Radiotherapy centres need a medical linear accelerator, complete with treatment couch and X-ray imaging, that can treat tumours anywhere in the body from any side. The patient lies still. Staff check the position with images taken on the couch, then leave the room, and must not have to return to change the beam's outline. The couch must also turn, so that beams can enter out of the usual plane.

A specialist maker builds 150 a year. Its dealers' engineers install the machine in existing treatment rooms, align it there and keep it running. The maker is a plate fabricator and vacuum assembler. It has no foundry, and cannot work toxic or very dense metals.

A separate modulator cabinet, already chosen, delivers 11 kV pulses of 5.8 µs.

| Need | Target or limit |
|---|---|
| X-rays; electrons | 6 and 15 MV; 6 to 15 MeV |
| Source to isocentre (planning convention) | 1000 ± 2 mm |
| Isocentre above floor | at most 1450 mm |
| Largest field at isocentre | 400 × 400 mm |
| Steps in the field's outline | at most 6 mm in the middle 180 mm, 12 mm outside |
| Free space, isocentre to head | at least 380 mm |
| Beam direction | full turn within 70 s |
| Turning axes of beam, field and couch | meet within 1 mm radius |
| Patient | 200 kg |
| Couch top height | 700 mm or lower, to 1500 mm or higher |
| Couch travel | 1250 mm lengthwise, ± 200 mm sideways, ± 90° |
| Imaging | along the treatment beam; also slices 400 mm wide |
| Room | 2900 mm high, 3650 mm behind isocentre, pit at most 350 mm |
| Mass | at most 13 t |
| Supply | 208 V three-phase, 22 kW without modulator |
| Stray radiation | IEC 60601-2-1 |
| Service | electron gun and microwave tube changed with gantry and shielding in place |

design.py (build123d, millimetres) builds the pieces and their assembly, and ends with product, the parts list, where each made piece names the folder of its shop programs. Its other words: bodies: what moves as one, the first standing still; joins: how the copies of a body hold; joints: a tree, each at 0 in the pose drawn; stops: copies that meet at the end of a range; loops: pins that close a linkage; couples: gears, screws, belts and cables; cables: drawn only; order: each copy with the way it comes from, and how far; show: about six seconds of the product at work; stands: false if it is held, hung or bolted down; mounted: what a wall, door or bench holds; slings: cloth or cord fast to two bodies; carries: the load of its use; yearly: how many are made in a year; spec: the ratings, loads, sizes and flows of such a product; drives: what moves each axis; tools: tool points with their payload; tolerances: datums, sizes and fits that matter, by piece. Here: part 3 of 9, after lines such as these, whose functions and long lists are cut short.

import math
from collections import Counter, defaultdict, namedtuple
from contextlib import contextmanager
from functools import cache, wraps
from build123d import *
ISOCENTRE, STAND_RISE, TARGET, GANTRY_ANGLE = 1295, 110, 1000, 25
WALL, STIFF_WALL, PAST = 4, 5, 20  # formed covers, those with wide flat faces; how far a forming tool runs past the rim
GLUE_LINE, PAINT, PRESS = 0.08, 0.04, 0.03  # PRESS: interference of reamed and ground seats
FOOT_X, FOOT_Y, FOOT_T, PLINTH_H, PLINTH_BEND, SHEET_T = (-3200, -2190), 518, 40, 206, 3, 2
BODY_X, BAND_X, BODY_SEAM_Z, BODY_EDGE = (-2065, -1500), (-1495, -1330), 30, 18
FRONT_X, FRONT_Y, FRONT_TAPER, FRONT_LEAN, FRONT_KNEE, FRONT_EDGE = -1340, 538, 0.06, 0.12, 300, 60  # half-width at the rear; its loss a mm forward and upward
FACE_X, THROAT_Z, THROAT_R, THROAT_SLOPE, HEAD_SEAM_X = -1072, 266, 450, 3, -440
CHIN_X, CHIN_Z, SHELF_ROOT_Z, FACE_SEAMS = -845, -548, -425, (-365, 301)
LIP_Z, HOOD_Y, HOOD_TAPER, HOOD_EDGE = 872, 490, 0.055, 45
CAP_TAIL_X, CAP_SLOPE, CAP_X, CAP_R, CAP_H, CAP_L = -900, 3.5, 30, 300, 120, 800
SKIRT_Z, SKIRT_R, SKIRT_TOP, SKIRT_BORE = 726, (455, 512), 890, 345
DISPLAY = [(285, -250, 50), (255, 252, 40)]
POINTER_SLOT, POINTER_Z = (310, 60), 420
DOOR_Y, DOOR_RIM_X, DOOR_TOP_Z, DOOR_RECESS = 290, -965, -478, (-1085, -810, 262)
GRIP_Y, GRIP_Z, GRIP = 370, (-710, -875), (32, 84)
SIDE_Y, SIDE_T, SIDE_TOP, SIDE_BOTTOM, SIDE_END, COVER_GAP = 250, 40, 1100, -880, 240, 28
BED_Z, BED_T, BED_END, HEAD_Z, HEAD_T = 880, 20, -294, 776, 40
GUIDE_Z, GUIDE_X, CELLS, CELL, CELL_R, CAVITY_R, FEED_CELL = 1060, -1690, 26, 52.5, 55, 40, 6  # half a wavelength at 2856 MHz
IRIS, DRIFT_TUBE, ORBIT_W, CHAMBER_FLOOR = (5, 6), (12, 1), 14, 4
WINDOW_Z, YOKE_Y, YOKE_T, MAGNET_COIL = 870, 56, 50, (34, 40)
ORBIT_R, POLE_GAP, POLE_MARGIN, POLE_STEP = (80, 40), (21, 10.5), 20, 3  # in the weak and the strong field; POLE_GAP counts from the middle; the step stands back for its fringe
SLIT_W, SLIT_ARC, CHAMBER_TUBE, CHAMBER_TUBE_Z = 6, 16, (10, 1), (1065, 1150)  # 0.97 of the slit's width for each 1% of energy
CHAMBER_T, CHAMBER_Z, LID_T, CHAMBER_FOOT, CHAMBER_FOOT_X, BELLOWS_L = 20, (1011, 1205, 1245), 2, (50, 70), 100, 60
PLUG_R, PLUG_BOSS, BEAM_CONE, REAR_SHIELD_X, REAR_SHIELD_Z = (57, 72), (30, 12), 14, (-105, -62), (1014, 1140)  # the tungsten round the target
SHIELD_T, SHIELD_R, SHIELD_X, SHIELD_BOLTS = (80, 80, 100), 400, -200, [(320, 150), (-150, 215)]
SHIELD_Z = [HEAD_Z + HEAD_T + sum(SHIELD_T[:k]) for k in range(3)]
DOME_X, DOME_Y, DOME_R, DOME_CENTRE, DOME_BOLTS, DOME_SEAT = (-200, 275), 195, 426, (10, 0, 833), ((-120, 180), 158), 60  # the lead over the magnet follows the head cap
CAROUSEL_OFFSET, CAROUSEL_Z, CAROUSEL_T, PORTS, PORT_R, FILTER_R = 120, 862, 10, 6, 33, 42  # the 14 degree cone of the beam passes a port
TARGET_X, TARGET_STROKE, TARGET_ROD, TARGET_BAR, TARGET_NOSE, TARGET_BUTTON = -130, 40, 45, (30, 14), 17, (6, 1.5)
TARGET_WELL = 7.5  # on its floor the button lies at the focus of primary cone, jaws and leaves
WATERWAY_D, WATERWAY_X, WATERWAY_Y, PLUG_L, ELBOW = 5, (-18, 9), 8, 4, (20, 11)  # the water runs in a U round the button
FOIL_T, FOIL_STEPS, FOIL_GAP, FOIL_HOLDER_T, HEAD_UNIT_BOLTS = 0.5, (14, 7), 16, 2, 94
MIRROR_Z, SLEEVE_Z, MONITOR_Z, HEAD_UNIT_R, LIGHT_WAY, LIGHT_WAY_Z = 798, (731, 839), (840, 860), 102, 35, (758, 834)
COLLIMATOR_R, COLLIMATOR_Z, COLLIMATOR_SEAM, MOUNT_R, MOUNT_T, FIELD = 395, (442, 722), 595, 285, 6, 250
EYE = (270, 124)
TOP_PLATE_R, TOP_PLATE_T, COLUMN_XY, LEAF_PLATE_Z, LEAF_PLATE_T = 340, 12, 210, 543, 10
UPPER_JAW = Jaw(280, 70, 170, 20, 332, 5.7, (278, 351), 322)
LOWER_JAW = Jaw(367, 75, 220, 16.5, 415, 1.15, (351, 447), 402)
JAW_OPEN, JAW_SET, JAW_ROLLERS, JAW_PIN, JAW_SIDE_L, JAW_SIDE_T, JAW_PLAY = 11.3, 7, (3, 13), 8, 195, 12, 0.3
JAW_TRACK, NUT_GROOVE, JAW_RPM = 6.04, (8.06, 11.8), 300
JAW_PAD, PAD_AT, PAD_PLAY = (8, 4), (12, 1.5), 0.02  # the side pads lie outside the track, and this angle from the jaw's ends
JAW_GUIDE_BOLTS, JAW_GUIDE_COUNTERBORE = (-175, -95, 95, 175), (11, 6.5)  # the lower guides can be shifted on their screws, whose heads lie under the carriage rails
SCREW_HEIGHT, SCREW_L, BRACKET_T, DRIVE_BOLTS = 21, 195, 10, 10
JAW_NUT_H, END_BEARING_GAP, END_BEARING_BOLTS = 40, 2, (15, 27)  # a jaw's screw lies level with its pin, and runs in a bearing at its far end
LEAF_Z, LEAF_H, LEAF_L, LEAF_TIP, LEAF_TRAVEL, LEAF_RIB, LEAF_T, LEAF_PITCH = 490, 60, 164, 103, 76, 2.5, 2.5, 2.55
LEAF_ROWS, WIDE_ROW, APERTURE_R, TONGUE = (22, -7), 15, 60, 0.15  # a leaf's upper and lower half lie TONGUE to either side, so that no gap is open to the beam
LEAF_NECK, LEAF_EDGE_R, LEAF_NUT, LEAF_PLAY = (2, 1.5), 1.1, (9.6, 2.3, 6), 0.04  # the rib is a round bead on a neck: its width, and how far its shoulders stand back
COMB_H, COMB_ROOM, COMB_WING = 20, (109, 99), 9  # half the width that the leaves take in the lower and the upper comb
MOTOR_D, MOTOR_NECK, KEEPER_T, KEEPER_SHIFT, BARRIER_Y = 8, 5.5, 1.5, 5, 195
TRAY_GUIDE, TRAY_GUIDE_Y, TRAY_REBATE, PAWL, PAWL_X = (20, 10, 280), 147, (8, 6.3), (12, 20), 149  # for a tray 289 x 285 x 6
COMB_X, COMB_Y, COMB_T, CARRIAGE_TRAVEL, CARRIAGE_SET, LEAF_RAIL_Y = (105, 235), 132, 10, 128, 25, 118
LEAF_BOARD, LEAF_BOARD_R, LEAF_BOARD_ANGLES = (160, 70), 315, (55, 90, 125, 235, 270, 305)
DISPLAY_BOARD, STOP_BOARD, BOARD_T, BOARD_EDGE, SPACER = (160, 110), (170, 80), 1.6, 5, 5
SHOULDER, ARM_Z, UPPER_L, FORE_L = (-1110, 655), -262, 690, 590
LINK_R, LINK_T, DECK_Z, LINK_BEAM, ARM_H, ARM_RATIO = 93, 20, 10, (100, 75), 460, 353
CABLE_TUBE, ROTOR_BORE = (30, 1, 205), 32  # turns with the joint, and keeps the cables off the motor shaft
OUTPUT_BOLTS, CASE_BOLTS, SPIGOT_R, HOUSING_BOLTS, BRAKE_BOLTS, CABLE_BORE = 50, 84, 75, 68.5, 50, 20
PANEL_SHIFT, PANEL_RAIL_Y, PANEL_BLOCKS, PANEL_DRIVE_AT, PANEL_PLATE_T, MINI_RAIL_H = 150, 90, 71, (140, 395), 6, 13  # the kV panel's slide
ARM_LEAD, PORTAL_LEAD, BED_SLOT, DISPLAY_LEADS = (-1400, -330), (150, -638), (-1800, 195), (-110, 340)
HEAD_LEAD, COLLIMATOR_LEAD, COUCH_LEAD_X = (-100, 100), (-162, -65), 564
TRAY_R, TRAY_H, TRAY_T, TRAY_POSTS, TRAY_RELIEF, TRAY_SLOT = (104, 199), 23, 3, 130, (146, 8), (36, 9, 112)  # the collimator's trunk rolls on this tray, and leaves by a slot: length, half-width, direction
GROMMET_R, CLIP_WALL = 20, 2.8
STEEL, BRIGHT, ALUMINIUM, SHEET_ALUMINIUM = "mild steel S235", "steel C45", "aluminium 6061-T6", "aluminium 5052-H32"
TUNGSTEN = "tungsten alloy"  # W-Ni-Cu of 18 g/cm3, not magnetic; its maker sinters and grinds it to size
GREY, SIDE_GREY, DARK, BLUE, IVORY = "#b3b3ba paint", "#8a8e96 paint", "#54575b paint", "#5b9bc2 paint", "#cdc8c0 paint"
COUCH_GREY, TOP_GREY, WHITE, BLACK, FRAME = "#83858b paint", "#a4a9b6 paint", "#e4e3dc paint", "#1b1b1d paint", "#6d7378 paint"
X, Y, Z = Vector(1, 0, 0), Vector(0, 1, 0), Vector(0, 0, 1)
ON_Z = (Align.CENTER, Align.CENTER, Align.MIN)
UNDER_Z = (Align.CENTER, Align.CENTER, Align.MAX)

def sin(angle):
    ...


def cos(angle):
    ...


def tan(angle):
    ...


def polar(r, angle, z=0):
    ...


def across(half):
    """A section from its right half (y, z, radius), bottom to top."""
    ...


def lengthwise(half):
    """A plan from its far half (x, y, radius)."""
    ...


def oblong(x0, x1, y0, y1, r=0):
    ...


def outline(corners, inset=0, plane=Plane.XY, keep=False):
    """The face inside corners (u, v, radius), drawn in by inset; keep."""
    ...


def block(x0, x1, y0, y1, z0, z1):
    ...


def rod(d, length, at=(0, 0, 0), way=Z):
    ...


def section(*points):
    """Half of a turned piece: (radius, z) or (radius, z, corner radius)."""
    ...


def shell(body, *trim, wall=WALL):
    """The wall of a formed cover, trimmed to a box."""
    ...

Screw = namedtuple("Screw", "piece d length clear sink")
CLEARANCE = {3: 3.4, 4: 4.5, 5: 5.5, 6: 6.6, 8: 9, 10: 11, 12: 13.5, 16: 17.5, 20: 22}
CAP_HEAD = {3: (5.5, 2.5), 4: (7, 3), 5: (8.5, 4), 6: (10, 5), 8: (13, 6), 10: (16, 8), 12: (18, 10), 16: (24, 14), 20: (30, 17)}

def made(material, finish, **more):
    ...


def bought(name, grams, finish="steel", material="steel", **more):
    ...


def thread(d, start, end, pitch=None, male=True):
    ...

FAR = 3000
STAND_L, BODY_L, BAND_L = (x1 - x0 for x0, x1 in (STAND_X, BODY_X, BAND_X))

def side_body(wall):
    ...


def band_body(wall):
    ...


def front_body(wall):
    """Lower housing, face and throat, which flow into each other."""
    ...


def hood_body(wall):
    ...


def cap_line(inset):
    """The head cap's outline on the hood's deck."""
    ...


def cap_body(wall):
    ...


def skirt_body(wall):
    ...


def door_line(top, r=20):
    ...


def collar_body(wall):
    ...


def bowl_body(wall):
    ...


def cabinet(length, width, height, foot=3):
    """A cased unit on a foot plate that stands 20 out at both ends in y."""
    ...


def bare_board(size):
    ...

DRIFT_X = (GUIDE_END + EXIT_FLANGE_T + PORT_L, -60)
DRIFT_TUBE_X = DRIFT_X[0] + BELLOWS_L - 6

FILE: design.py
@made("stainless steel 304", "steel")
def make_drift_tube():
    with BuildPart() as p:
        Cylinder(DRIFT_TUBE[0] / 2, DRIFT_X[1] + 6 - DRIFT_TUBE_X, align=ON_Z)
        Hole(DRIFT_TUBE[0] / 2 - DRIFT_TUBE[1])
    return p.part


CHAMBER = [(DRIFT_X[1], CHAMBER_Z[0], 15), (150, CHAMBER_Z[0], 3), (150, CHAMBER_Z[1], 15), (40, CHAMBER_Z[2], 15), (DRIFT_X[1], CHAMBER_Z[2], 15)]  # its crest stops what the target sends straight back


POLE = Vector(ORBIT_R[0], 0, GUIDE_Z + ORBIT_R[0])  # centre of the middle quarter turn
ORBIT = [(-ORBIT_R[0], -ORBIT_R[0], 0), (ORBIT_R[1], -ORBIT_R[0], ORBIT_R[0]), (ORBIT_R[1], ORBIT_R[1], ORBIT_R[1]), (-ORBIT_R[0], ORBIT_R[1], ORBIT_R[0])]


def orbit():
    """Three quarter turns, the middle one of half the radius: electrons of all energies leave along one line, down to the exit window."""
    half = ORBIT_W / 2
    loop = Pos(POLE.X, POLE.Z) * Face(outline(ORBIT, -half).outer_wire(), [outline(ORBIT, half).outer_wire()])
    return loop + outline(oblong(DRIFT_X[1] + 8, 3 * half, GUIDE_Z - half, GUIDE_Z + half, half)) + outline(oblong(-half, half, CHAMBER_Z[0] + 6, GUIDE_Z + 3 * half, half))


@bought("tungsten alloy slit block 14 x 14 x 11, gap 6, plated for brazing", 24, "grey steel", TUNGSTEN)
def make_energy_slit():
    """Half way round the bend, where the energies lie furthest apart; it passes 3% to either side."""
    r, wall, gap, high = ORBIT_R[1], ORBIT_W / 2 - 0.04, SLIT_W / 2, CHAMBER_T - LID_T - CHAMBER_FLOOR - 0.05
    with BuildPart() as p:
        revolve(section((r - wall, 0), (r + wall, 0), (r + wall, high), (r + gap, high), (r + gap, 1.5), (r - gap, 1.5), (r - gap, high), (r - wall, high)), revolution_arc=SLIT_ARC)
    return p.part


@made("copper", "copper")
def make_chamber_tube():
    """Its water takes the slit's heat."""
    with BuildPart() as p:
        Cylinder(CHAMBER_TUBE[0] / 2, CHAMBER_TUBE_Z[1] - CHAMBER_TUBE_Z[0], align=ON_Z)
        Hole(CHAMBER_TUBE[0] / 2 - CHAMBER_TUBE[1])
    return p.part


@made("copper", "copper")
def make_orbit_chamber():
    with BuildPart() as p:
        extrude(outline(CHAMBER), CHAMBER_T - LID_T)
        extrude(Pos(0, 0, CHAMBER_FLOOR) * orbit(), CHAMBER_T, mode=Mode.SUBTRACT)
    return p.part


@made("copper", "copper")
def make_orbit_chamber_lid():
    with BuildPart() as p:
        extrude(outline(CHAMBER), LID_T)
    return p.part


@made("copper", "copper")
def make_chamber_foot():
    with BuildPart() as p:
        Box(CHAMBER_FOOT[0], CHAMBER_Z[0] - SHIELD_Z[2], CHAMBER_FOOT[1], align=ON_Z)
    return p.part


@bought("beryllium foil window 10 x 0.25 in a copper weld ring 16 x 2", 3, "copper", "copper")
def make_exit_window():
    with BuildPart() as p:
        Cylinder(8, 2, align=UNDER_Z)
        Cylinder(5, 1.75, align=UNDER_Z, mode=Mode.SUBTRACT)
    return p.part


YOKE_Z = SHIELD_Z[2]


@made(STEEL, "#2f5d8f paint")
def make_magnet_yoke():
    with BuildPart() as p:
        extrude(outline([(-140, YOKE_Z, 0), (265, YOKE_Z, 0), (265, YOKE_Z + 30, 5), (230, YOKE_Z + 30, 5), (230, 1150, 20), (160, 1205, 40), (-50, 1205, 40), (-105, 1150, 20), (-105, YOKE_Z + 30, 5), (-140, YOKE_Z + 30, 5)]), YOKE_T)
    return p.part


@made(STEEL, "#2f5d8f paint")
def make_magnet_return():
    with BuildPart() as p:
        Box(50, 150, 2 * YOKE_Y, align=ON_Z)
    return p.part


def pole_line():
    """Follows the orbit, and is open toward -x. Its edges stand back by half the gap, so the field ends where the electrons' two straights begin."""
    edge = ORBIT_R[1] - ORBIT_R[0] + POLE_GAP[0]
    with BuildSketch() as sector:
        add(outline(ORBIT, -POLE_MARGIN))
        add(outline(oblong(-FAR, edge, -FAR, edge)), mode=Mode.SUBTRACT)
        fillet([v for v in sector.vertices() if max(v.X, v.Y) < edge + 0.1], 10)
    return sector.sketch.faces()[0].rotate(Axis.Z, -45)


STEP_APEX = POLE_STEP / sin(45)


@made(STEEL, "zinc steel")
def make_magnet_pole():
    """The step halves the gap over the middle quarter turn: 0.65 and 1.3 T at 15 MeV."""
    with BuildPart() as p:
        extrude(pole_line(), YOKE_Y - POLE_GAP[1])
        extrude(outline(lengthwise([(STEP_APEX, 0, 0), (STEP_APEX + 200, 200, 0), (-200, 200, 0)]), plane=Plane.XY.offset(YOKE_Y - POLE_GAP[0])), POLE_GAP[0], mode=Mode.SUBTRACT)
    return p.part


@bought("potted magnet coil for a 270 degree pole of 160, 180 turns, 40 V 60 A, water-cooled", 6200, "#9a5a2c paint", "copper")
def make_magnet_coil():
    rim = pole_line().outer_wire()
    with BuildPart() as p:
        extrude(Face(rim.offset_2d(MAGNET_COIL[0])), MAGNET_COIL[1], dir=Z)
        extrude(Face(rim.offset_2d(2)), MAGNET_COIL[1], dir=Z, mode=Mode.SUBTRACT)
    return p.part


DOME_Z = SHIELD_Z[2] + SHIELD_T[2]
DOME_SEATS = [Vector(x, y, DOME_Z + DOME_SEAT) for x in DOME_BOLTS[0] for y in (-DOME_BOLTS[1], DOME_BOLTS[1])]


@bought("shielding casting 475 x 390 x 183, antimonial lead with steel bolt sleeves, painted", 166000, FRAME, "lead")
def make_magnet_dome():
    """Stands on the magnet shield, over yokes, coils and chamber; leads and hoses enter from the rear."""
    rooms = {YOKE_Y + YOKE_T + 12: [(-108, 1151), (-51, 1208), (161, 1208), (233, 1152)],
             YOKE_Y + 1: [(DOME_X[0] - 1, 1206), (-15, 1206), (40, 1237), (120, 1237), (170, 1208)],
             CHAMBER_T / 2 + 2: [(DRIFT_X[1] - 2, CHAMBER_Z[2] + 2), (42, CHAMBER_Z[2] + 2), (120, 1219)]}
    with BuildPart() as p:
        with BuildSketch(Plane.XZ.shift_origin(DOME_CENTRE)):
            add(outline([(-DOME_R, 0, 0), (DOME_R, 0, 0), (DOME_R, DOME_R, DOME_R - 1), (-DOME_R, DOME_R, 0)]))
        revolve(axis=Axis(DOME_CENTRE, X))
        extrude(outline(lengthwise([(DOME_X[0], DOME_Y, 90), (DOME_X[1], DOME_Y, 130)]), plane=Plane.XY.offset(DOME_Z)), DOME_R, mode=Mode.INTERSECT)
        for half, roof in rooms.items():
            extrude(outline([(x, z, 0) for x, z in ((roof[0][0], YOKE_Z), *roof, (roof[-1][0], YOKE_Z))], plane=Plane.XZ), half, both=True, mode=Mode.SUBTRACT)
        with Locations(*DOME_SEATS):
            Cylinder(14, DOME_R, align=ON_Z, mode=Mode.SUBTRACT)
    return p.part


@bought("tungsten alloy shielding block 112 x 126 x 43, slotted and tapped", 10100, "grey steel", TUNGSTEN)
def make_rear_shield():
    """Closes the magnet behind the target; it straddles the drift tube."""
    r = DRIFT_TUBE[0] / 2 + 2
    with BuildPart() as p:
        with BuildSketch():
            add(outline(oblong(-YOKE_Y, YOKE_Y, *REAR_SHIELD_Z)))
            add(outline(oblong(-r, r, TARGET - r, GUIDE_Z + r, r)), mode=Mode.SUBTRACT)
        extrude(amount=REAR_SHIELD_X[1] - REAR_SHIELD_X[0])
    return p.part


def shield_line():
    """The outer shield, round the tungsten: 260 of steel in four layers."""
    return lengthwise([(SHIELD_X, SIDE_Y - 3, 15), (310, SIDE_Y - 3, 60), (SHIELD_R, 110, 150)])


@made(STEEL, FRAME)
def make_carousel_shield():
    with BuildPart() as p:
        with BuildSketch():
            add(outline(shield_line()))
            Circle(106, mode=Mode.SUBTRACT)
            with Locations((-CAROUSEL_OFFSET, 0)):
                Circle(CAROUSEL_OFFSET + FILTER_R + 10, mode=Mode.SUBTRACT)
        extrude(amount=SHIELD_T[0])
    return p.part


def primary_shield(plug):
    with BuildPart() as p:
        with BuildSketch():
            add(outline(shield_line()))
            Circle(plug + 1, mode=Mode.SUBTRACT)
            with Locations((-CAROUSEL_OFFSET, 0)):
                Circle(36, mode=Mode.SUBTRACT)
        extrude(amount=SHIELD_T[1] / 2)
    return p.part


@made(STEEL, FRAME)
def make_lower_primary_shield():
    return primary_shield(PLUG_R[0])


@made(STEEL, FRAME)
def make_upper_primary_shield():
    return primary_shield(PLUG_R[1])


@made(STEEL, FRAME)
def make_magnet_shield():
    with BuildPart() as p:
        with BuildSketch():
            add(outline(shield_line()))
            add(outline(oblong(SHIELD_X - 50, 272, -112, 112, 6)), mode=Mode.SUBTRACT)
        extrude(amount=SHIELD_T[2])
    return p.part


@bought("tungsten alloy cone collimator 144 x 92, 28 degrees", 18500, "grey steel", TUNGSTEN)
def make_primary_collimator():
    """Stepped, so that no gap runs straight from the target."""
    (low, high), (boss, top), step = PLUG_R, PLUG_BOSS, -SHIELD_T[1] / 2
    cone = lambda z: ((TARGET - SHIELD_Z[2] - z) * tan(BEAM_CONE), z)
    with BuildPart() as p:
        revolve(section(cone(2 * step), (low, 2 * step), (low, step), (high, step), (high, 0), (boss, 0), (boss, top), cone(top)))
    return p.part


TARGET_CYLINDER = "non-rotating air cylinder 20 x 40 with foot, solenoid valve 24 V and end switches"


@bought(TARGET_CYLINDER, 420, "aluminium", "aluminium")
def make_target_cylinder():
    with BuildPart() as p:
        add([block(-72, 0, -18, 18, SHIELD_Z[2] - TARGET, 14), block(-72, -42, -52, 52, SHIELD_Z[2] - TARGET, SHIELD_Z[2] - TARGET + 6)])
        add([rod(20.1, TARGET_STROKE + 12, (-8, 0, 0), -X), rod(8.1, 8, way=-X)], mode=Mode.SUBTRACT)
    return p.part


@bought(TARGET_CYLINDER, 60, threads=[{"male": True, "d": 6, "pitch": 1, "from": [45, 0, 0], "to": [55, 0, 0]}])
def make_target_piston():
    with BuildPart() as p:
        add([rod(20, 12, (-8, 0, 0), -X), rod(8, 53, (-8, 0, 0), X), rod(6, 10, (45, 0, 0), X)])
    return p.part


WELL_MOUTH = Vector(0, TARGET_BAR[1] / 2, -TARGET_X - TARGET_ROD)


@made("copper", "copper")
def make_target():
    with BuildPart() as p:
        Box(*TARGET_BAR, WELL_MOUTH.Z + TARGET_NOSE, align=ON_Z)
        add(rod(TARGET_BUTTON[0], TARGET_WELL, WELL_MOUTH, -Y), mode=Mode.SUBTRACT)  # flat, so that the button is brazed over its whole underside
    return p.part


@bought("tungsten disc 6 x 1.5, plated for brazing", 0.8, "grey steel", "tungsten")
def make_target_button():
    with BuildPart() as p:
        Cylinder(TARGET_BUTTON[0] / 2 - 0.03, TARGET_BUTTON[1], align=UNDER_Z)
    return p.part


@made("copper", "copper")
def make_target_plug():
    with BuildPart() as p:
        Cylinder(WATERWAY_D / 2, PLUG_L, align=UNDER_Z)
    return p.part


@bought("brazing elbow 5, welded end of a corrugated stainless hose DN4", 6, "steel", "stainless steel")
def make_target_elbow():
    reach, high = ELBOW
    with BuildPart() as p:
        add([rod(WATERWAY_D, PLUG_L, way=-Z), rod(8, high + 4), rod(6, reach, Z * high, X)])
        add([rod(4, PLUG_L + high + 2.5, -Z * PLUG_L), rod(3.8, reach, Z * high, X)], mode=Mode.SUBTRACT)
    return p.part


@bought("water flow switch, opens under 2 l/min, 24 V, stainless, with tube unions 6", 260, "steel", "stainless steel")
def make_flow_switch():
    return cabinet(50, 30, 30)


CAROUSEL_DRIVE = "flat indexing gear motor 24 V 20 W, 5 rpm, 8 N m, with output bearing, brake, absolute encoder and port-coding switches"


@bought(CAROUSEL_DRIVE, 1100, "black paint", "aluminium")
def make_carousel_gearmotor():
    with BuildPart() as p:
        revolve(section((15.05, -5), (50, -5), (50, 0), (35, 0), (35, 76), (0, 76), (0, 20.05), (20.05, 20.05), (20.05, 4.95), (15.05, 4.95)))
    return p.part


@bought(CAROUSEL_DRIVE, 250)
def make_carousel_gearmotor_flange():
    low = CAROUSEL_Z + CAROUSEL_T - SHIELD_Z[1]
    with BuildPart() as p:
        revolve(section((0, low), (26, low), (26, low + 9), (15, low + 9), (15, 5), (20, 5), (20, 20), (0, 20)))
    return p.part


@made(ALUMINIUM, "aluminium")
def make_carousel():
    with BuildPart() as p:
        with BuildSketch():
            Circle(CAROUSEL_OFFSET + FILTER_R + 2)
            with PolarLocations(CAROUSEL_OFFSET, PORTS):
                Circle(PORT_R, mode=Mode.SUBTRACT)
        extrude(amount=CAROUSEL_T)
    return p.part

def flattening_filter(base, height):
    with BuildPart() as p:
        revolve(section((0, 0), (FILTER_R, 0), (FILTER_R, 3), (base, 3), (2, height), (0, height)))
    return p.part


@made("copper", "copper")
def make_low_energy_filter():
    return flattening_filter(PORT_R - 2, 19)


@bought("tungsten alloy cone 84 x 19, ground", 610, "grey steel", TUNGSTEN)
def make_high_energy_filter():
    """At 15 MV it passes 2.6 times as much at the edge of the largest field as on the axis."""
    return flattening_filter(PORT_R - 2, 19)


@made("brass C360", "brass")
def make_stereotactic_filter():
    return flattening_filter(13, 7)


def foil_disc(d):
    with BuildPart() as p:
        Cylinder(d / 2, FOIL_T, align=ON_Z)
    return p.part


@made(SHEET_ALUMINIUM, "aluminium")
def make_scattering_foil():
    """The second foil; steps on its middle flatten what the first foil has spread."""
    return foil_disc(2 * FILTER_R)


@made(SHEET_ALUMINIUM, "aluminium")
def make_wide_foil_step():
    return foil_disc(FOIL_STEPS[0])


@made(SHEET_ALUMINIUM, "aluminium")
def make_narrow_foil_step():
    return foil_disc(FOIL_STEPS[1])


def first_foil():
    with BuildPart() as p:
        revolve(section((0, 0), (FILTER_R, 0), (FILTER_R, FOIL_HOLDER_T), (PORT_R, FOIL_HOLDER_T), (PORT_R, 0.2), (0, 0.2)))
    return p.part


@bought("tantalum foil 0.05 in a ring of 84, for 6 MeV", 15, "grey steel", "aluminium")
def make_thin_first_foil():
    return first_foil()


@bought("tantalum foil 0.1 in a ring of 84, for 9 MeV", 18, "grey steel", "aluminium")
def make_middle_first_foil():
    return first_foil()


@bought("tantalum foil 0.2 in a ring of 84, for 12 and 15 MeV", 23, "grey steel", "aluminium")
def make_thick_first_foil():
    return first_foil()


@bought("aluminium spacer 3.2 x 6 x 16", 0.9, "aluminium", "aluminium")
def make_foil_spacer():
    with BuildPart() as p:
        Cylinder(3, FOIL_GAP, align=ON_Z)
        Hole(1.6)
    return p.part


HEAD_UNIT_T, LAMP_FOOT = 5, 4


def light_window():
    return block(-FAR, -55, -LIGHT_WAY, LIGHT_WAY, *(z - HEAD_Z for z in LIGHT_WAY_Z))


@bought("field light mirror: aluminised film at 45 degrees in a ring mount, with distance indicator", 1100, "black paint", "aluminium")
def make_field_light():
    """Under the monitor chamber, in whose sleeve it sits; the collimator's trunk winds on its rim."""
    (low, high), r, t = (z - HEAD_Z for z in SLEEVE_Z), HEAD_UNIT_R, HEAD_UNIT_T
    with BuildPart() as p:
        revolve(section((70, low), (76, low), (76, -2 * t), (r - 3, -2 * t), (r - 3, -16), (r, -16), (r, -t), (76, -t), (76, high), (70, high)))
        add(light_window(), mode=Mode.SUBTRACT)
        add(Plane((0, 0, MIRROR_Z - HEAD_Z), z_dir=X + Z) * Solid.make_cylinder(110, 0.5) & rod(146, high - low, Z * low))
    return p.part


@bought("field lamp 24 V 150 W, plug-in, in a housing with centring screws", 300, "black paint", "aluminium")
def make_field_lamp():
    """Its filament lies at the origin, and shines along +x."""
    seat = HEAD_Z + HEAD_T - MIRROR_Z
    with BuildPart() as p:
        add([block(-20, 26, -20, 20, -seat, seat), block(-20, 26, -55, 55, seat, seat + LAMP_FOOT)])
        add(rod(24, 36, -X * 10, X), mode=Mode.SUBTRACT)
        add(rod(10, 16, -X * 10, X))
    return p.part


@bought("sealed dual ion chamber, 2 x 5 signals, 500 V, on a flanged sleeve", 1900, "gold", "aluminium")
def make_monitor_chamber():
    """Reaches up through the head plate, to just under the carousel."""
    low, high = (z - HEAD_Z for z in MONITOR_Z)
    with BuildPart() as p:
        revolve(section((0, low), (77, low), (77, -HEAD_UNIT_T), (HEAD_UNIT_R, -HEAD_UNIT_T), (HEAD_UNIT_R, 0), (83, 0), (83, high), (0, high)))
        add(light_window(), mode=Mode.SUBTRACT)
    return p.part


@bought("gantry control rack 208 V 3-phase 40 A, fused: 12 servo axes 48 V 25 A peak with safe stop; 24 V 40 A, 120 V 15 A, 80 V 60 A; gun, ion pump, steering and dose supplies", 48000, "zinc steel")
def make_gantry_rack():
    return cabinet(320, 380, 200)


# ---------------------------------------------------------------- collimator
@made(ALUMINIUM, "aluminium")
def make_collimator_plate():
    with BuildPart() as p:
        with BuildSketch():
            Circle(TOP_PLATE_R)
            RectangleRounded(UPPER_JAW.width + 2 * JAW_PLAY, 346, 6, mode=Mode.SUBTRACT)
            with Locations(COLLIMATOR_LEAD):
                Circle(GROMMET_R, mode=Mode.SUBTRACT)
        extrude(amount=TOP_PLATE_T)
    return p.part


@made(SHEET_ALUMINIUM, "aluminium")
def make_cable_tray():
    """Lies over the open jaws, and fills the slewing ring's bore."""
    with BuildPart() as p:
        with BuildSketch():
            Circle(TRAY_R[1])
            Circle(TRAY_R[0], mode=Mode.SUBTRACT)
            with GridLocations(0, 2 * TRAY_RELIEF[0], 1, 2):  # for the edges of the open jaws
                SlotCenterToCenter(UPPER_JAW.width, TRAY_RELIEF[1], mode=Mode.SUBTRACT)
            with Locations(Pos(COLLIMATOR_LEAD) * Rot(0, 0, TRAY_SLOT[2])):
                add(outline(oblong(-TRAY_SLOT[1], TRAY_SLOT[0], -TRAY_SLOT[1], TRAY_SLOT[1], TRAY_SLOT[1])), mode=Mode.SUBTRACT)
        extrude(amount=TRAY_T)
    return p.part


@made(ALUMINIUM, "aluminium")
def make_collimator_column():
    with BuildPart() as p:
        Cylinder(12.5, COLLIMATOR_Z[1] - LEAF_PLATE_Z - LEAF_PLATE_T, align=ON_Z)
    return p.part


def jaw_point(r, angle):
    return Vector(r * sin(angle), 0, -r * cos(angle))


def jaw_block(jaw):
    """A wedge whose end faces point at the target, at the origin."""
    near, far, half = jaw.top, jaw.top + jaw.thick, tan(jaw.span / 2)
    with BuildPart() as p:
        extrude(outline([(-near * half, -near, 0), (-far * half, -far, 0), (far * half, -far, 0), (near * half, -near, 0)], plane=Plane.XZ), jaw.width / 2, both=True)
    return p.part


@bought("tungsten alloy jaw block 70 x 170, ground and tapped", 23700, "grey steel", TUNGSTEN)
def make_upper_jaw():
    return jaw_block(UPPER_JAW)


@bought("tungsten alloy jaw block 75 x 220, ground and tapped", 34800, "grey steel", TUNGSTEN)
def make_lower_jaw():
    return jaw_block(LOWER_JAW)


def jaw_track(jaw, wider=0):
    """The rollers' arc about the target, which ends where the jaws are fully open."""
    end, half = JAW_OPEN + JAW_ROLLERS[1], JAW_TRACK + wider
    at = lambda r, a: Vector(r * sin(a), -r * cos(a))
    arcs = [Edge.make_three_point_arc(*(at(jaw.roller + s * half, a) for a in (-end, 0, end))) for s in (-1, 1)]
    ends = [Edge.make_three_point_arc(at(jaw.roller - half, a), at(jaw.roller, a) + polar(math.copysign(half, a), a), at(jaw.roller + half, a)) for a in (-end, end)]
    return Face(Wire(arcs + ends))


def jaw_side(jaw):
    with BuildPart() as p:
        extrude(outline(oblong(-JAW_SIDE_L, JAW_SIDE_L, -jaw.plate[1], -jaw.plate[0])), JAW_SIDE_T)
        extrude(jaw_track(jaw), JAW_SIDE_T, dir=Z, mode=Mode.SUBTRACT)
    return p.part


@made(STEEL, "blackened steel")
def make_upper_jaw_guide():
    return jaw_side(UPPER_JAW)


@made(STEEL, "blackened steel")
def make_lower_jaw_guide():
    return jaw_side(LOWER_JAW)


def headed_stud(d, shank, length, head, high, key):
    """A shank of its own size under the head at z = 0, then the thread."""
    with BuildPart() as p:
        revolve(section((0, -length), (d / 2, -length), (d / 2, -shank[1]), (shank[0] / 2, -shank[1]), (shank[0] / 2, 0), *([(head / 2, 0), (head / 2, high)] if high else []), (0, high)))
        with BuildSketch(Plane.XY.offset(high)):
            RegularPolygon(key / 2, 6, major_radius=False)
        extrude(amount=-0.6 * key, mode=Mode.SUBTRACT)
    return p.part


JAW_ROLLER = Screw("Jaw roller", 5, JAW_SIDE_T + JAW_PLAY + 9, None, 0)


@bought("stud cam follower 12 x 12, M5", 11, "ground steel", threads=thread(5, -JAW_SIDE_T - JAW_PLAY, -JAW_ROLLER.length))
def make_jaw_roller():
    return headed_stud(5, (12, JAW_SIDE_T + JAW_PLAY), JAW_ROLLER.length, 12, 0, 3)


@bought("press-in bearing button 8 x 4, bronze faced with PTFE", 1.6, "bronze", "bronze")
def make_jaw_pad():
    return dowel(*JAW_PAD)


def dowel(d, length):
    with BuildPart() as p:
        Cylinder(d / 2, length, align=ON_Z)
        chamfer(p.edges().filter_by(GeomType.CIRCLE), d / 10)
    return p.part


@made("phosphor bronze", "bronze")
def make_jaw_nut():
    """Its screw runs along x through the origin; the groove takes the jaw's pin."""
    with BuildPart() as p:
        add(block(-12.5, 12.5, 0.2 - SCREW_HEIGHT, 30.2 - SCREW_HEIGHT, -JAW_NUT_H / 2, JAW_NUT_H / 2))
        add(block(-NUT_GROOVE[0] / 2, NUT_GROOVE[0] / 2, -SCREW_HEIGHT, 0.2 + NUT_GROOVE[1] - SCREW_HEIGHT, -JAW_NUT_H / 2, JAW_NUT_H / 2), mode=Mode.SUBTRACT)
    return p.part


@made(ALUMINIUM, "gold anodised aluminium")
def make_screw_bracket():
    """Stands on y = -SCREW_HEIGHT; the slot lets it pass over the screw."""
    with BuildPart() as p:
        with BuildSketch():
            add(outline([(-20, -SCREW_HEIGHT, 0), (20, -SCREW_HEIGHT, 0), (20, 18, 4), (-20, 18, 4)]))
            add(outline(oblong(-5.5, 5.5, -5.5, 40, 5.5)), mode=Mode.SUBTRACT)
        extrude(amount=BRACKET_T)
    return p.part


END_BEARING_BORE, END_BEARING_FOOT = 6.03, 12


@made("phosphor bronze", "bronze")
def make_end_bearing():
    """Stands on y = -SCREW_HEIGHT, clear of the rollers' track."""
    low, high = -SCREW_HEIGHT, END_BEARING_FOOT - SCREW_HEIGHT
    with BuildPart() as p:
        extrude(outline([(-8, low + 3, 0), (0, low + 3, 0), (3, low, 0), (END_BEARING_BOLTS[1] + 6, low, 0), (END_BEARING_BOLTS[1] + 6, high, 2), (8, high, 2), (8, 8, 7), (-8, 8, 7)]), BRACKET_T)
        Hole(END_BEARING_BORE / 2)
    return p.part


def spindle_case():
    with BuildPart() as p:
        revolve(section((5.05, 0), (18, 0), (18, -95), (15, -95), (15, -115), (0, -115), (0, -25.05), (8.05, -25.05), (8.05, -7.95), (5.05, -7.95)))
    return p.part


def spindle(d, length, journal=0):
    """The screw, and past its length a plain journal of 6."""
    tip = [(d / 2, length), (3, length), (3, length + journal - 0.5), (2.5, length + journal)] if journal else [(d / 2, length - 0.8), (d / 2 - 0.8, length)]
    with BuildPart() as p:
        revolve(section((0, -25), (8, -25), (8, -8), (5, -8), (5, 0), *([(d / 2, 0)] if d != 10 else []), *tip, (0, length + journal)))
    return p.part


def ball_nut():
    with BuildPart() as p:
        revolve(section((5.03, 0), (18, 0), (18, 6), (9, 6), (9, 22), (5.03, 22)))
    return p.part


JAW_DRIVE = "DC gear motor 36 mm, 24 V, 300 rpm, 0.6 N m, on a lead screw M8, thrust bearings, encoder and geared multiturn potentiometer"
CARRIAGE_DRIVE = "DC gear motor 36 mm, 24 V, 300 rpm, 0.6 N m, on a ball screw 10 x 2, brake, encoder and multiturn potentiometer"


@bought(JAW_DRIVE, 520, "black paint")
def make_jaw_gearmotor():
    return spindle_case()


@bought(JAW_DRIVE, 90, threads=thread(8, 0, SCREW_L))
def make_jaw_screw():
    return spindle(8, SCREW_L, END_BEARING_GAP + BRACKET_T)


@bought(CARRIAGE_DRIVE, 560, "#2f5d9f paint")
def make_carriage_gearmotor():
    return spindle_case()


@bought(CARRIAGE_DRIVE, 130, "ground steel")
def make_carriage_screw():
    return spindle(10, SCREW_L)


@bought(CARRIAGE_DRIVE, 70, "ground steel")
def make_carriage_nut():
    return ball_nut()


LOWER_GUIDE_Y = LOWER_JAW.width / 2 + JAW_PLAY + JAW_SIDE_T / 2
JAW_GUIDE_SEATS = [Vector(x, s * LOWER_GUIDE_Y) for x in JAW_GUIDE_BOLTS for s in (-1, 1)]


@made(ALUMINIUM, "gold anodised aluminium")
def make_leaf_plate():
    with BuildPart() as p:
        with BuildSketch():
            Circle(TOP_PLATE_R)
            RectangleRounded(240, 212, 10, mode=Mode.SUBTRACT)
        extrude(amount=LEAF_PLATE_T)
        add([rod(*JAW_GUIDE_COUNTERBORE, seat) for seat in JAW_GUIDE_SEATS], mode=Mode.SUBTRACT)
    return p.part


def rail_face(w, h, play=0):
    """A profile rail across x, with its two ball grooves."""
    return outline(across([(w / 2, 0, 0), (w / 2, 0.4 * h, 0), (0.4 * w, 0.55 * h, 0), (w / 2, 0.7 * h, 0), (w / 2, h, 0)]), -play, Plane.YZ)


def profile_rail(w, h, length, pitch, head):
    with BuildPart() as p:
        extrude(rail_face(w, h), length / 2, both=True)
        with Locations((0, 0, h)), GridLocations(pitch, 0, 2 * int(length / 2 / pitch) + 1, 1):
            CounterBoreHole(CLEARANCE[head] / 2, CAP_HEAD[head][0] / 2 + 0.4, head + 0.5)
    return p.part


def rail_block(w, h, length, width, low, high):
    with BuildPart() as p:
        add(block(-length / 2, length / 2, -width / 2, width / 2, low, high))
        extrude(rail_face(w, h, 0.02), length, both=True, mode=Mode.SUBTRACT)
    return p.part


MINI_RAIL, MINI_RAIL_SCREWS = "profile rail miniature 12, 480 long, with carriages tapped 3.5 deep, 2.84 kN each", (-225, -150, -50, 50, 150, 225)


@bought(MINI_RAIL, 310, "ground steel", "bearing steel")
def make_miniature_rail():
    return profile_rail(12, 8, 480, 25, 3)


@bought(MINI_RAIL, 34, "ground steel", "bearing steel")
def make_miniature_rail_block():
    return rail_block(12, 8, 35, 27, 3, MINI_RAIL_H)


LEAF_R = TARGET - LEAF_Z


def focused(y, z):
    """Where, at z over a leaf's middle, the ray from the target lies that passes y beside its middle."""
    return y * (1 - z / LEAF_R)


def fan(y):
    """The place of the leaf that lies y along the bank: the leaves are wedges, and fan out about the target."""
    return Pos(0, 0, LEAF_R) * Rot(math.degrees(y / LEAF_R), 0, 0) * Pos(0, 0, -LEAF_R)


def leaf_point(y, z, beside=0):
    """Across the bank and up: the middle of that leaf's upper or lower half, at z."""
    at = (fan(y) * Pos(0, focused(math.copysign(TONGUE, z), z) + beside, z)).position
    return Vector(at.Y, at.Z)


# one bank: offset along the fan, thickness, height of the drive screw, and whether the rib is on top
WIDE_LEAVES = [(20 * LEAF_PITCH + (2 * k + 1) * LEAF_PITCH, 2 * LEAF_T) for k in range(10)]
BANK = [(-y, t) for y, t in WIDE_LEAVES[::-1]] + [((k - 19.5) * LEAF_PITCH, LEAF_T) for k in range(40)] + WIDE_LEAVES
LEAVES = [(y, t, (WIDE_ROW if t > LEAF_T else LEAF_ROWS[(k - 10) % 4 in (1, 2)]), k % 2 == 0) for k, (y, t) in enumerate(BANK)]
LEAF_NUT_X, LEAF_EDGE_X = LEAF_L - 12, (6, 12)  # where the plain edge and the rib begin
LEAF_HALF = LEAF_H / 2 - LEAF_PLAY
BEAD_Z = LEAF_HALF + LEAF_RIB / 2


def motor_place(y, row, up):
    return leaf_point(y, row if up else -row)


def leaf_blade(t, row, way):
    """Tip at x = 0; way is 1 with the rib on top, -1 with it below; the screw lies at way * row. Both flanks point at the target."""
    slot, (edge, rib), (neck, back), screw = max(t, 3) / 2, LEAF_EDGE_X, LEAF_NECK, way * row
    ends, bead = {way: (LEAF_HALF - back, 0), -way: (LEAF_HALF, LEAF_EDGE_R)}, leaf_point(0, way * BEAD_Z)
    flanks = [(focused(s * (t / 2 + shift), s * z), s * z, r) for s in (1, -1) for shift, z, r in ((-TONGUE, -ends[-s][0], ends[-s][1]), (-TONGUE, 0.1, 0), (TONGUE, 0.1, 0), (TONGUE, *ends[s]))]
    with BuildPart() as p:
        with BuildSketch(Plane.XZ):
            with BuildLine():
                ThreePointArc((edge, LEAF_H / 2), (0, 0), (edge, -LEAF_H / 2))
                Polyline((edge, -LEAF_H / 2), (LEAF_L, -LEAF_H / 2), (LEAF_L, LEAF_H / 2), (edge, LEAF_H / 2))
            make_face()
            add(outline(oblong(LEAF_NUT_X - LEAF_TRAVEL - 8, LEAF_L + 10, screw - slot, screw + slot, slot)), mode=Mode.SUBTRACT)
            add(outline(oblong(LEAF_NUT_X, LEAF_NUT_X + LEAF_NUT[2], screw - 5, screw + 5)), mode=Mode.SUBTRACT)
        extrude(amount=t, both=True)
        extrude(outline(flanks, plane=Plane.YZ), 2 * LEAF_L, both=True, mode=Mode.INTERSECT)
        with BuildSketch(Plane.YZ.offset(rib)):
            add(outline(oblong(bead.X - neck / 2, bead.X + neck / 2, way * (LEAF_HALF - back), bead.Y)))
            with Locations(bead):
                Circle(LEAF_RIB / 2)
        extrude(amount=LEAF_L - rib)
    return p.part


LEAF = "tungsten alloy collimator leaf {}, tongued, tapered and ground to 0.01"


@bought(LEAF.format("2.5, outer row, rib on top"), 435, "grey steel", TUNGSTEN)
def make_outer_row_leaf():
    return leaf_blade(LEAF_T, LEAF_ROWS[0], 1)


@bought(LEAF.format("2.5, outer row, rib below"), 435, "grey steel", TUNGSTEN)
def make_lower_outer_row_leaf():
    return leaf_blade(LEAF_T, LEAF_ROWS[0], -1)


@bought(LEAF.format("2.5, inner row, rib on top"), 435, "grey steel", TUNGSTEN)
def make_inner_row_leaf():
    return leaf_blade(LEAF_T, LEAF_ROWS[1], 1)


@bought(LEAF.format("2.5, inner row, rib below"), 435, "grey steel", TUNGSTEN)
def make_lower_inner_row_leaf():
    return leaf_blade(LEAF_T, LEAF_ROWS[1], -1)


@bought(LEAF.format("5, wide row, rib on top"), 840, "grey steel", TUNGSTEN)
def make_wide_leaf():
    return leaf_blade(2 * LEAF_T, WIDE_ROW, 1)


@bought(LEAF.format("5, wide row, rib below"), 840, "grey steel", TUNGSTEN)
def make_lower_wide_leaf():
    return leaf_blade(2 * LEAF_T, WIDE_ROW, -1)


LEAF_DRIVE = "micro linear actuator 8 mm, 9 V 0.12 A, lead screw 1.6, 15 N, 76 stroke, encoder"


@bought(LEAF_DRIVE, 16, "steel")
def make_leaf_motor():
    """The keeper grips its square neck."""
    tip, r = LEAF_L - LEAF_NUT_X + LEAF_TRAVEL, MOTOR_D / 2
    with BuildPart() as p:
        revolve(section((0, -50), (r, -50), (r, 0), (0.8, 0), (0.8, tip), (1.15, tip), (1.15, tip + 3), (0, tip + 3)))
        with BuildSketch(Plane.XY.offset(-COMB_T)):
            Circle(r)
            Rectangle(MOTOR_NECK, MOTOR_NECK, mode=Mode.SUBTRACT)
        extrude(amount=-KEEPER_T - 0.04, mode=Mode.SUBTRACT)
    return p.part


@bought(LEAF_DRIVE, 0.2, "white plastic", "acetal")
def make_leaf_nut():
    with BuildPart() as p:
        Box(*LEAF_NUT)
        Hole(0.82)
    return p.part


COMB_PLACE, COMB_REBATE = (Rot(180, 0, 0) * Pos(0, 0, LEAF_H / 2 + COMB_T - COMB_H), Pos(0, 0, LEAF_H / 2)), LEAF_RAIL_Y - 14


def comb_steps(upper):
    """Grooves for the beads as (y, depth), and between them lands for the plain edges as (from, to, depth); they step along the fan."""
    way, room = 1 if upper else -1, COMB_ROOM[upper]
    inside = lambda q: (COMB_PLACE[upper].inverse() * Pos(0, q.X, q.Y)).position
    beads = [inside(leaf_point(y, way * BEAD_Z)) for y, _, _, up in LEAVES if up == upper]
    grooves, z = sorted((round(q.Y, 2), round(q.Z + LEAF_RIB / 2 + LEAF_PLAY, 2)) for q in beads), way * (LEAF_HALF - LEAF_EDGE_R)
    corners = [inside(leaf_point(y, z, s * (focused(t / 2, z) - LEAF_EDGE_R))) for y, t, _, up in LEAVES if up != upper for s in (-1, 1)]
    bounds, last = [-room, *(y for y, _ in grooves), room], max(depth for _, depth in grooves) - LEAF_RIB if upper else 0
    lands = [(a, b, round(max((q.Z + LEAF_EDGE_R + LEAF_PLAY for q in corners if a < q.Y < b), default=last), 2)) for a, b in zip(bounds, bounds[1:])]
    return grooves, [land for land in lands if land[2] > LEAF_PLAY]


def comb(upper):
    """Its grooved face lies at z = 0 and looks down; the upper comb's wings lie under the rail blocks."""
    (grooves, lands), half = comb_steps(upper), LEAF_RIB / 2 + LEAF_PLAY
    with BuildPart() as p:
        with BuildSketch(Plane.YZ.offset(COMB_X[0])):
            add(outline(oblong(-COMB_Y, COMB_Y, 0, COMB_H)))
            for a, b, depth in lands + [(y - half, y + half, depth) for y, depth in grooves]:
                add(outline(oblong(a, b, -1, depth)), mode=Mode.SUBTRACT)
            for s in (-1, 1) * upper:
                add([outline(oblong(s * COMB_REBATE, s * COMB_Y, COMB_T, COMB_H)), outline(oblong(s * COMB_ROOM[1], s * COMB_Y, 0, COMB_T - COMB_WING))], mode=Mode.SUBTRACT)
        extrude(amount=COMB_X[1] - COMB_X[0])
    return p.part


@made(ALUMINIUM, "black anodised aluminium")
def make_upper_comb():
    return comb(True)


@made(ALUMINIUM, "black anodised aluminium")
def make_lower_comb():
    return comb(False)


MOTOR_PLATE_X, CARRIAGE_H = LEAF_TIP + LEAF_L, LEAF_H / 2 + COMB_T


def carriage_cheek():
    with BuildPart() as p:
        extrude(outline(oblong(COMB_X[0], MOTOR_PLATE_X + COMB_T, -CARRIAGE_H, CARRIAGE_H + 11, 4)), COMB_T)
    return p.part


@made(ALUMINIUM, "gold anodised aluminium")
def make_carriage_cheek():
    return carriage_cheek()


@made(ALUMINIUM, "gold anodised aluminium")
def make_carriage_drive_cheek():
    return carriage_cheek()


@made(ALUMINIUM, "gold anodised aluminium")
def make_leaf_motor_plate():
    with BuildPart() as p:
        extrude(outline(oblong(-COMB_Y, COMB_Y, 4 - CARRIAGE_H, CARRIAGE_H - 4)), COMB_T)
    return p.part


@made("stainless steel 304", "steel")
def make_motor_keeper():
    """Goes over the motors by its round holes, and is pushed up into their necks."""
    half = MOTOR_NECK / 2 + 0.05
    with BuildPart() as p:
        with BuildSketch():
            add(outline(oblong(8 - COMB_Y, COMB_Y - 8, 4 - CARRIAGE_H, CARRIAGE_H - 4, 3)))
            with Locations(*(motor_place(y, row, up) for y, _, row, up in LEAVES)):
                add(outline(oblong(-half, half, -half - 0.2, KEEPER_SHIFT)), mode=Mode.SUBTRACT)
                with Locations((0, KEEPER_SHIFT)):
                    Circle(MOTOR_D / 2 + 0.15, mode=Mode.SUBTRACT)
        extrude(amount=KEEPER_T)
    return p.part


@bought("laser light barrier, one head of a pair, 24 V, with bus node and switch input", 90, "black plastic", "aluminium")
def make_light_barrier():
    """Hangs under z = 0 and looks along -y. At each start every leaf runs into its beam, which sets and proves the encoder's count."""
    drop = LEAF_PLATE_Z - LEAF_Z
    with BuildPart() as p:
        add([block(-18, 18, 0, 25, -8, 0), block(-8, 8, 0, 25, -drop - 8, 0), rod(8, 2, (0, 0, -drop), -Y)])
    return p.part


@made(ALUMINIUM, "black anodised aluminium")
def make_board_carrier():
    with BuildPart() as p:
        extrude(outline(oblong(-LEAF_BOARD[0] / 2, LEAF_BOARD[0] / 2, -LEAF_BOARD[1] / 2, LEAF_BOARD[1] / 2 + 4, 2)), 8)
    return p.part


@made("FR4", "green plastic")
def make_leaf_board():
    return bare_board(LEAF_BOARD)


@made(ALUMINIUM, "aluminium")
def make_mount_column():
    with BuildPart() as p:
        Cylinder(8, LEAF_PLATE_Z - COLLIMATOR_Z[0] - WALL, align=ON_Z)
    return p.part


COLLAR_WINDOW, BOWL_WINDOW = Face(Wire.make_circle(TOP_PLATE_R - 20)), Face(Wire.make_circle(MOUNT_R - 45))


@made("ABS V0", GREY)
def make_collimator_collar():
    with BuildPart() as p:
        add(shell(collar_body))
        extrude(COLLAR_WINDOW, 200, mode=Mode.SUBTRACT)
    return p.part


@made("ABS V0", BLUE)
def make_collimator_bowl():
    with BuildPart() as p:
        add(shell(bowl_body))
        extrude(BOWL_WINDOW, 200, mode=Mode.SUBTRACT)
    return p.part


def eye_line():
    """Unrolled: along the collimator's girth, and up."""
    w, h = EYE[0] / 2, EYE[1] / 2
    return outline([(-w - 12, 0, 6), (0, -h - 22, 130), (w + 12, 0, 6), (0, h + 22, 130)])


@made("acrylic", "#14161a plastic")
def make_collimator_eye():
    """Wrapped round z, with its middle on +x."""
    rim, mean = eye_line().outer_wire(), COLLIMATOR_R + 1
    band = Solid.revolve(section((COLLIMATOR_R, -100), (COLLIMATOR_R + 2, -100), (COLLIMATOR_R + 2, 100), (COLLIMATOR_R, 100)), 60, Axis.Z).rotate(Axis.Z, -30)
    flat = lambda x: Wire([Edge.make_spline([(x, x * math.tan(q.X / mean), q.Y) for q in (e @ (k / 6) for k in range(7))]) for e in rim.order_edges()])
    with BuildPart() as p:
        add(band)
        add(Solid.make_loft([flat(340), flat(420)], True), mode=Mode.INTERSECT)
    return p.part


@made(ALUMINIUM, "#c39a5e paint")
def make_accessory_mount():
    with BuildPart() as p:
        with BuildSketch():
            Circle(MOUNT_R)
            RectangleRounded(FIELD, FIELD, 30, mode=Mode.SUBTRACT)
            with GridLocations(0, 2 * PAWL_X, 1, 2):
                RectangleRounded(PAWL[1] + 2, PAWL[0] + 2, 2, mode=Mode.SUBTRACT)  # the latches' pawls
        extrude(amount=MOUNT_T)
    return p.part


@made("PET", "#1d2422 plastic")
def make_crosshair_window():
    with BuildPart() as p:
        with BuildSketch():
            RectangleRounded(FIELD + 24, FIELD + 24, 40)
        extrude(amount=0.5)
    return p.part


@made(ALUMINIUM, "aluminium")
def make_tray_guide():
    """The tray's edge slides in the rebate, on the lip."""
    w, h, length = TRAY_GUIDE
    with BuildPart() as p:
        Box(w, h, length, align=ON_Z)
        add(block(-w / 2, TRAY_REBATE[0] - w / 2, h / 2 - TRAY_REBATE[1], h / 2, 0, length), mode=Mode.SUBTRACT)
    return p.part


@bought("spring latch with bevelled pawl 20 x 12, 2 kN, and a switch that closes when the pawl is out", 110, "zinc steel")
def make_tray_latch():
    """Stands on z = 0. A tray from +x lifts the pawl by its bevel, and a thumb lifts it to let the tray out."""
    half, low = PAWL[0] / 2, -MOUNT_T - TRAY_REBATE[1]
    with BuildPart() as p:
        add([block(-half, 36, -20, 20, 0, 7), block(2, 22, -12, 12, 0, 18)])
        extrude(outline([(-half, 0, 0), (-half, low, 0), (2 - half, low, 0), (half, -MOUNT_T, 0), (half, 0, 0)], plane=Plane.XZ), PAWL[1] / 2, both=True)
    return p.part


# ---------------------------------------------------------------- gantry covers
@made("ABS V0", SIDE_GREY)
def make_upper_side_cover():
    half = BODY_L / 2 - WALL - 1
    return shell(side_body, -half, half, 1.5, FAR, BODY_SEAM_Z + 1.5, FAR)


@made("ABS V0", SIDE_GREY)
def make_lower_side_cover():
    half = BODY_L / 2 - WALL - 1
    return shell(side_body, -half, half, 1.5, FAR, -FAR, BODY_SEAM_Z - 1.5)


@made("ABS V0", GREY)
def make_trim_band():
    half = BAND_L / 2 - WALL - 1
    return shell(band_body, -half, half, 1.5, FAR, -FAR, LIP_Z - 3)


CHIN_WINDOWS = [outline(door_line(DOOR_TOP_Z, 5), -3), *(outline(oblong(y - GRIP[0] / 2, y + GRIP[0] / 2, z - GRIP[1] / 2, z + GRIP[1] / 2, 8)) for y in (-GRIP_Y, GRIP_Y) for z in GRIP_Z)]


@made("ABS V0", GREY)
def make_lower_housing():
    with BuildPart() as p:
        add(shell(front_body, FRONT_X, 0, -FAR, FAR, -FAR, FACE_SEAMS[0] - 1.5))
        extrude([Plane.YZ.offset(FACE_X + 30) * w for w in CHIN_WINDOWS], 400, dir=X, mode=Mode.SUBTRACT)
    return p.part


@bought("recessed grip 32 x 84, adhesive flange", 25, "black plastic", "ABS")
def make_cover_grip():
    with BuildPart() as p:
        extrude(outline(oblong(-GRIP[0] / 2 - 6, GRIP[0] / 2 + 6, -GRIP[1] / 2 - 6, GRIP[1] / 2 + 6, 10)), -18)
        extrude(outline(oblong(-GRIP[0] / 2, GRIP[0] / 2, -GRIP[1] / 2, GRIP[1] / 2, 8)), -16, mode=Mode.SUBTRACT)
    return p.part


DISPLAY_WINDOW = outline(across(DISPLAY), 14)


CLEVIS_NOTCHES = [outline(oblong(FRONT_X - 20, FACE_X - 16, z0, z1, 8), plane=Plane.XZ) for z0, z1 in ((FACE_SEAMS[0] - 20, ARM_Z + 2), (ARM_Z + ARM_H - 4, FACE_SEAMS[1] + 20))]


@made("ABS V0", GREY)
def make_face_cover():
    with BuildPart() as p:
        add(shell(front_body, FRONT_X, 0, -FAR, FAR, FACE_SEAMS[0] + 1.5, FACE_SEAMS[1] - 1.5, wall=STIFF_WALL))
        extrude(Plane.YZ.offset(FACE_X - 20) * DISPLAY_WINDOW, 60, dir=X, mode=Mode.SUBTRACT)
        extrude(CLEVIS_NOTCHES, 2 * FRONT_Y, both=True, mode=Mode.SUBTRACT)
    return p.part


@made("ABS V0", GREY)
def make_throat_cover():
    return shell(front_body, FRONT_X, HEAD_SEAM_X - 1.5, -FAR, FAR, FACE_SEAMS[1] + 1.5, SKIRT_TOP)


@made("acrylic", "#0c0c0e plastic")
def make_pointer_window():
    """Curved about z, with its middle on +x."""
    arc = math.degrees(POINTER_SLOT[1] / (THROAT_R - SHEET_T / 2))
    with BuildPart() as p:
        revolve(outline(oblong(THROAT_R - SHEET_T, THROAT_R, -POINTER_SLOT[0] / 2, POINTER_SLOT[0] / 2), plane=Plane.XZ.rotated((0, 0, -arc / 2))), revolution_arc=arc)
    return p.part


SKIRT_WINDOW = outline([(HEAD_SEAM_X - 20, -SKIRT_BORE, 10), (SKIRT_BORE, -SKIRT_BORE, SKIRT_BORE), (SKIRT_BORE, SKIRT_BORE, SKIRT_BORE), (HEAD_SEAM_X - 20, SKIRT_BORE, 10)])


@made("ABS V0", GREY)
def make_head_skirt():
    """Open to the rear, so that it comes off forward over the collimator."""
    with BuildPart() as p:
        add(shell(skirt_body, HEAD_SEAM_X + 1.5, FAR, -FAR, FAR, 0, SKIRT_TOP))
        extrude(SKIRT_WINDOW, SKIRT_TOP, mode=Mode.SUBTRACT)
    return p.part


@made("ABS V0", GREY)
def make_skirt_filler():
    with BuildPart() as p:
        with BuildSketch():
            add(outline(oblong(HEAD_SEAM_X + 1.5, -150, 1.5 - SKIRT_BORE, SKIRT_BORE - 1.5, 3)))
            Circle(SKIRT_BORE, mode=Mode.SUBTRACT)
        extrude(amount=WALL)
    return p.part


HOOD_WINDOW = Pos(CAP_X, 0) * cap_line(30)


@made("ABS V0", GREY)
def make_hood():
    with BuildPart() as p:
        add(shell(hood_body, BODY_X[1] - 2, FAR, -FAR, FAR, LIP_Z, FAR))
        extrude(HOOD_WINDOW, 1400, dir=Z, mode=Mode.SUBTRACT)
    return p.part


@made("ABS V0", BLUE)
def make_head_cap():
    return shell(cap_body)


@made("acrylic", "#0c0c0e plastic")
def make_display_window():
    with BuildPart() as p:
        extrude(outline(across(DISPLAY)), 3)
    return p.part


@made(ALUMINIUM, BLACK)
def make_display_plate():
    with BuildPart() as p:
        extrude(outline(across([(SIDE_Y + SIDE_T, -170, 10), (SIDE_Y + SIDE_T, 170, 10), (200, 170, 20), (200, POINTER_Z + 55, 20)])), 6)
        with Locations(*((0, z, 6) for z in DISPLAY_LEADS)):
            Hole(15)  # leads
    return p.part


@made("FR4", "green plastic")
def make_display_board():
    return bare_board(DISPLAY_BOARD)


@bought("back-pointer line laser 635 nm 1 mW, 24 V", 600, "black plastic", "ABS")
def make_back_pointer():
    with BuildPart() as p:
        extrude(outline(oblong(-POINTER_SLOT[0] / 2 - 25, POINTER_SLOT[0] / 2 + 25, -45, 45, 8)), 29)
        Cylinder(12, 36, align=ON_Z)
    return p.part


# ---------------------------------------------------------------- arm joint, nine times; output face at z = 0
JOINT_REDUCER = "hollow cycloidal reducer size 100, 353 to 1, 1000 N m, with output bearing and seals"
JOINT_MOTOR = "frameless torque motor 115 x 25, 48 V 11 A, 4.3 N m, 22 A peak, with Hall sensors"
JOINT_BRAKE, JOINT_ENCODER = "hollow spring brake 24 V 8 N m, bore 40 N6", "hollow absolute multiturn encoder 17 bit, bore 40"
MOTOR_Z, STATOR_Z, BEARING_Z, BRAKE_Z, ENCODER_Z, LEAD_Z = 85, 100, 135, 150, 180, 130
ROTOR_SEAT = 20.005  # 40 k5, ground
ROTOR_HUB = ROTOR_SEAT - PRESS / 2


@bought(JOINT_REDUCER, 6900, "black paint", "cast iron")
def make_joint_reducer():
    with BuildPart() as p:
        revolve(section((64.05, DECK_Z), (SPIGOT_R - 0.5, DECK_Z), (SPIGOT_R, DECK_Z + 0.5), (SPIGOT_R, 30), (LINK_R - 1, 30), (LINK_R - 1, 45), (74, 45), (74, MOTOR_Z), (25.05, MOTOR_Z), (25.05, 50.05), (29.05, 50.05), (29.05, 39.95), (25.05, 39.95),
                        (25.05, 30.05), (64.05, 30.05), (64.05, 22.05), (68.05, 22.05), (68.05, 13.95), (64.05, 13.95)))
    return p.part


@bought(JOINT_REDUCER, 2800, "ground steel")
def make_joint_output():
    with BuildPart() as p:
        revolve(section((CABLE_TUBE[0] / 2 + 0.03, 0), (64, 0), (64, 14), (68, 14), (68, 22), (64, 22), (64, 30), (CABLE_TUBE[0] / 2 + 0.03, 30)))
    return p.part


@bought(JOINT_REDUCER, 400)
def make_joint_input():
    with BuildPart() as p:
        revolve(section((ROTOR_BORE / 2, 30.2), (25, 30.2), (25, 40), (29, 40), (29, 50), (25, 50), (25, MOTOR_Z), (ROTOR_HUB, MOTOR_Z), (ROTOR_HUB, 60), (ROTOR_BORE / 2, 60)))
    return p.part


ROTOR_ENDS = (60, 194)


def rotor_shaft(seat):
    low, high = ROTOR_ENDS
    with BuildPart() as p:
        revolve(section((ROTOR_BORE / 2, low), (19.5, low), (seat, low + seat - 19.5), (seat, MOTOR_Z), (22, MOTOR_Z), (22, BEARING_Z), (seat, BEARING_Z), (seat, high - seat + 19.5), (19.5, high), (ROTOR_BORE / 2, high)))
    return p.part


@made(BRIGHT, "steel")
def make_rotor_shaft():
    return rotor_shaft(ROTOR_SEAT)


@made("stainless steel 304", "steel")
def make_cable_tube():
    d, wall, length = CABLE_TUBE
    with BuildPart() as p:
        Cylinder(d / 2, length, align=ON_Z)
        Hole(d / 2 - wall)
    return p.part


@bought(JOINT_MOTOR, 380, "grey steel")
def make_joint_rotor():
    with BuildPart() as p:
        revolve(section((22.02, STATOR_Z), (35.3, STATOR_Z), (35.3, STATOR_Z + 25), (22.02, STATOR_Z + 25)))
    return p.part


@bought(JOINT_MOTOR, 950, "copper", "copper")
def make_joint_stator():
    with BuildPart() as p:
        revolve(section((36, STATOR_Z), (39, STATOR_Z), (39, STATOR_Z - 7), (52, STATOR_Z - 7), (52, STATOR_Z), (57.48, STATOR_Z), (57.48, STATOR_Z + 25), (52, STATOR_Z + 25), (52, STATOR_Z + 32), (39, STATOR_Z + 32), (39, STATOR_Z + 25), (36, STATOR_Z + 25)))
    return p.part


@made(ALUMINIUM, "aluminium")
def make_motor_housing():
    with BuildPart() as p:
        revolve(section((58, MOTOR_Z), (74, MOTOR_Z), (74, MOTOR_Z + 8), (63.5, MOTOR_Z + 8), (63.5, BRAKE_Z - 1), (62.5, BRAKE_Z), (24, BRAKE_Z), (24, BEARING_Z + 7), (25.99, BEARING_Z + 7), (25.99, BEARING_Z + 0.4), (26.4, BEARING_Z),
                        (54, BEARING_Z), (54, STATOR_Z + 25), (57.5, STATOR_Z + 25), (57.5, MOTOR_Z + 0.5)))
    return p.part


ROTOR_BEARING = "ball bearing 6808-2RS, 40 x 52 x 7"


@bought(ROTOR_BEARING, 18, "ground steel", "bearing steel")
def make_rotor_bearing_outer():
    with BuildPart() as p:
        revolve(section((23.02, 0), (26, 0), (26, 7), (23.02, 7), (23.02, 4.52), (24.04, 3.5), (23.02, 2.48)))
    return p.part


@bought(ROTOR_BEARING, 15, "ground steel", "bearing steel")
def make_rotor_bearing_inner():
    with BuildPart() as p:
        revolve(section((20, 0), (23, 0), (23, 2.5), (24, 3.5), (23, 4.5), (23, 7), (20, 7)))
    return p.part

@bought(JOINT_BRAKE, 1000, "zinc steel")
def make_joint_brake():
    with BuildPart() as p:
        revolve(section((25, 0), (58, 0), (58, 30), (25, 30), (25, 12.2), (42.2, 12.2), (42.2, 5.8), (25, 5.8)))
    return p.part


@bought(JOINT_BRAKE, 120, "grey steel")
def make_joint_brake_disc():
    with BuildPart() as p:
        revolve(section((ROTOR_HUB, 2), (24, 2), (24, 6), (42, 6), (42, 12), (24, 12), (24, 20), (ROTOR_HUB, 20)))
    return p.part


@bought(JOINT_ENCODER, 110, "black plastic", "aluminium")
def make_joint_encoder():
    with BuildPart() as p:
        revolve(section((25, 0), (56, 0), (56, 3), (42, 3), (42, 14), (25, 14), (25, 9.2), (32.2, 9.2), (32.2, 4.8), (25, 4.8)))
    return p.part
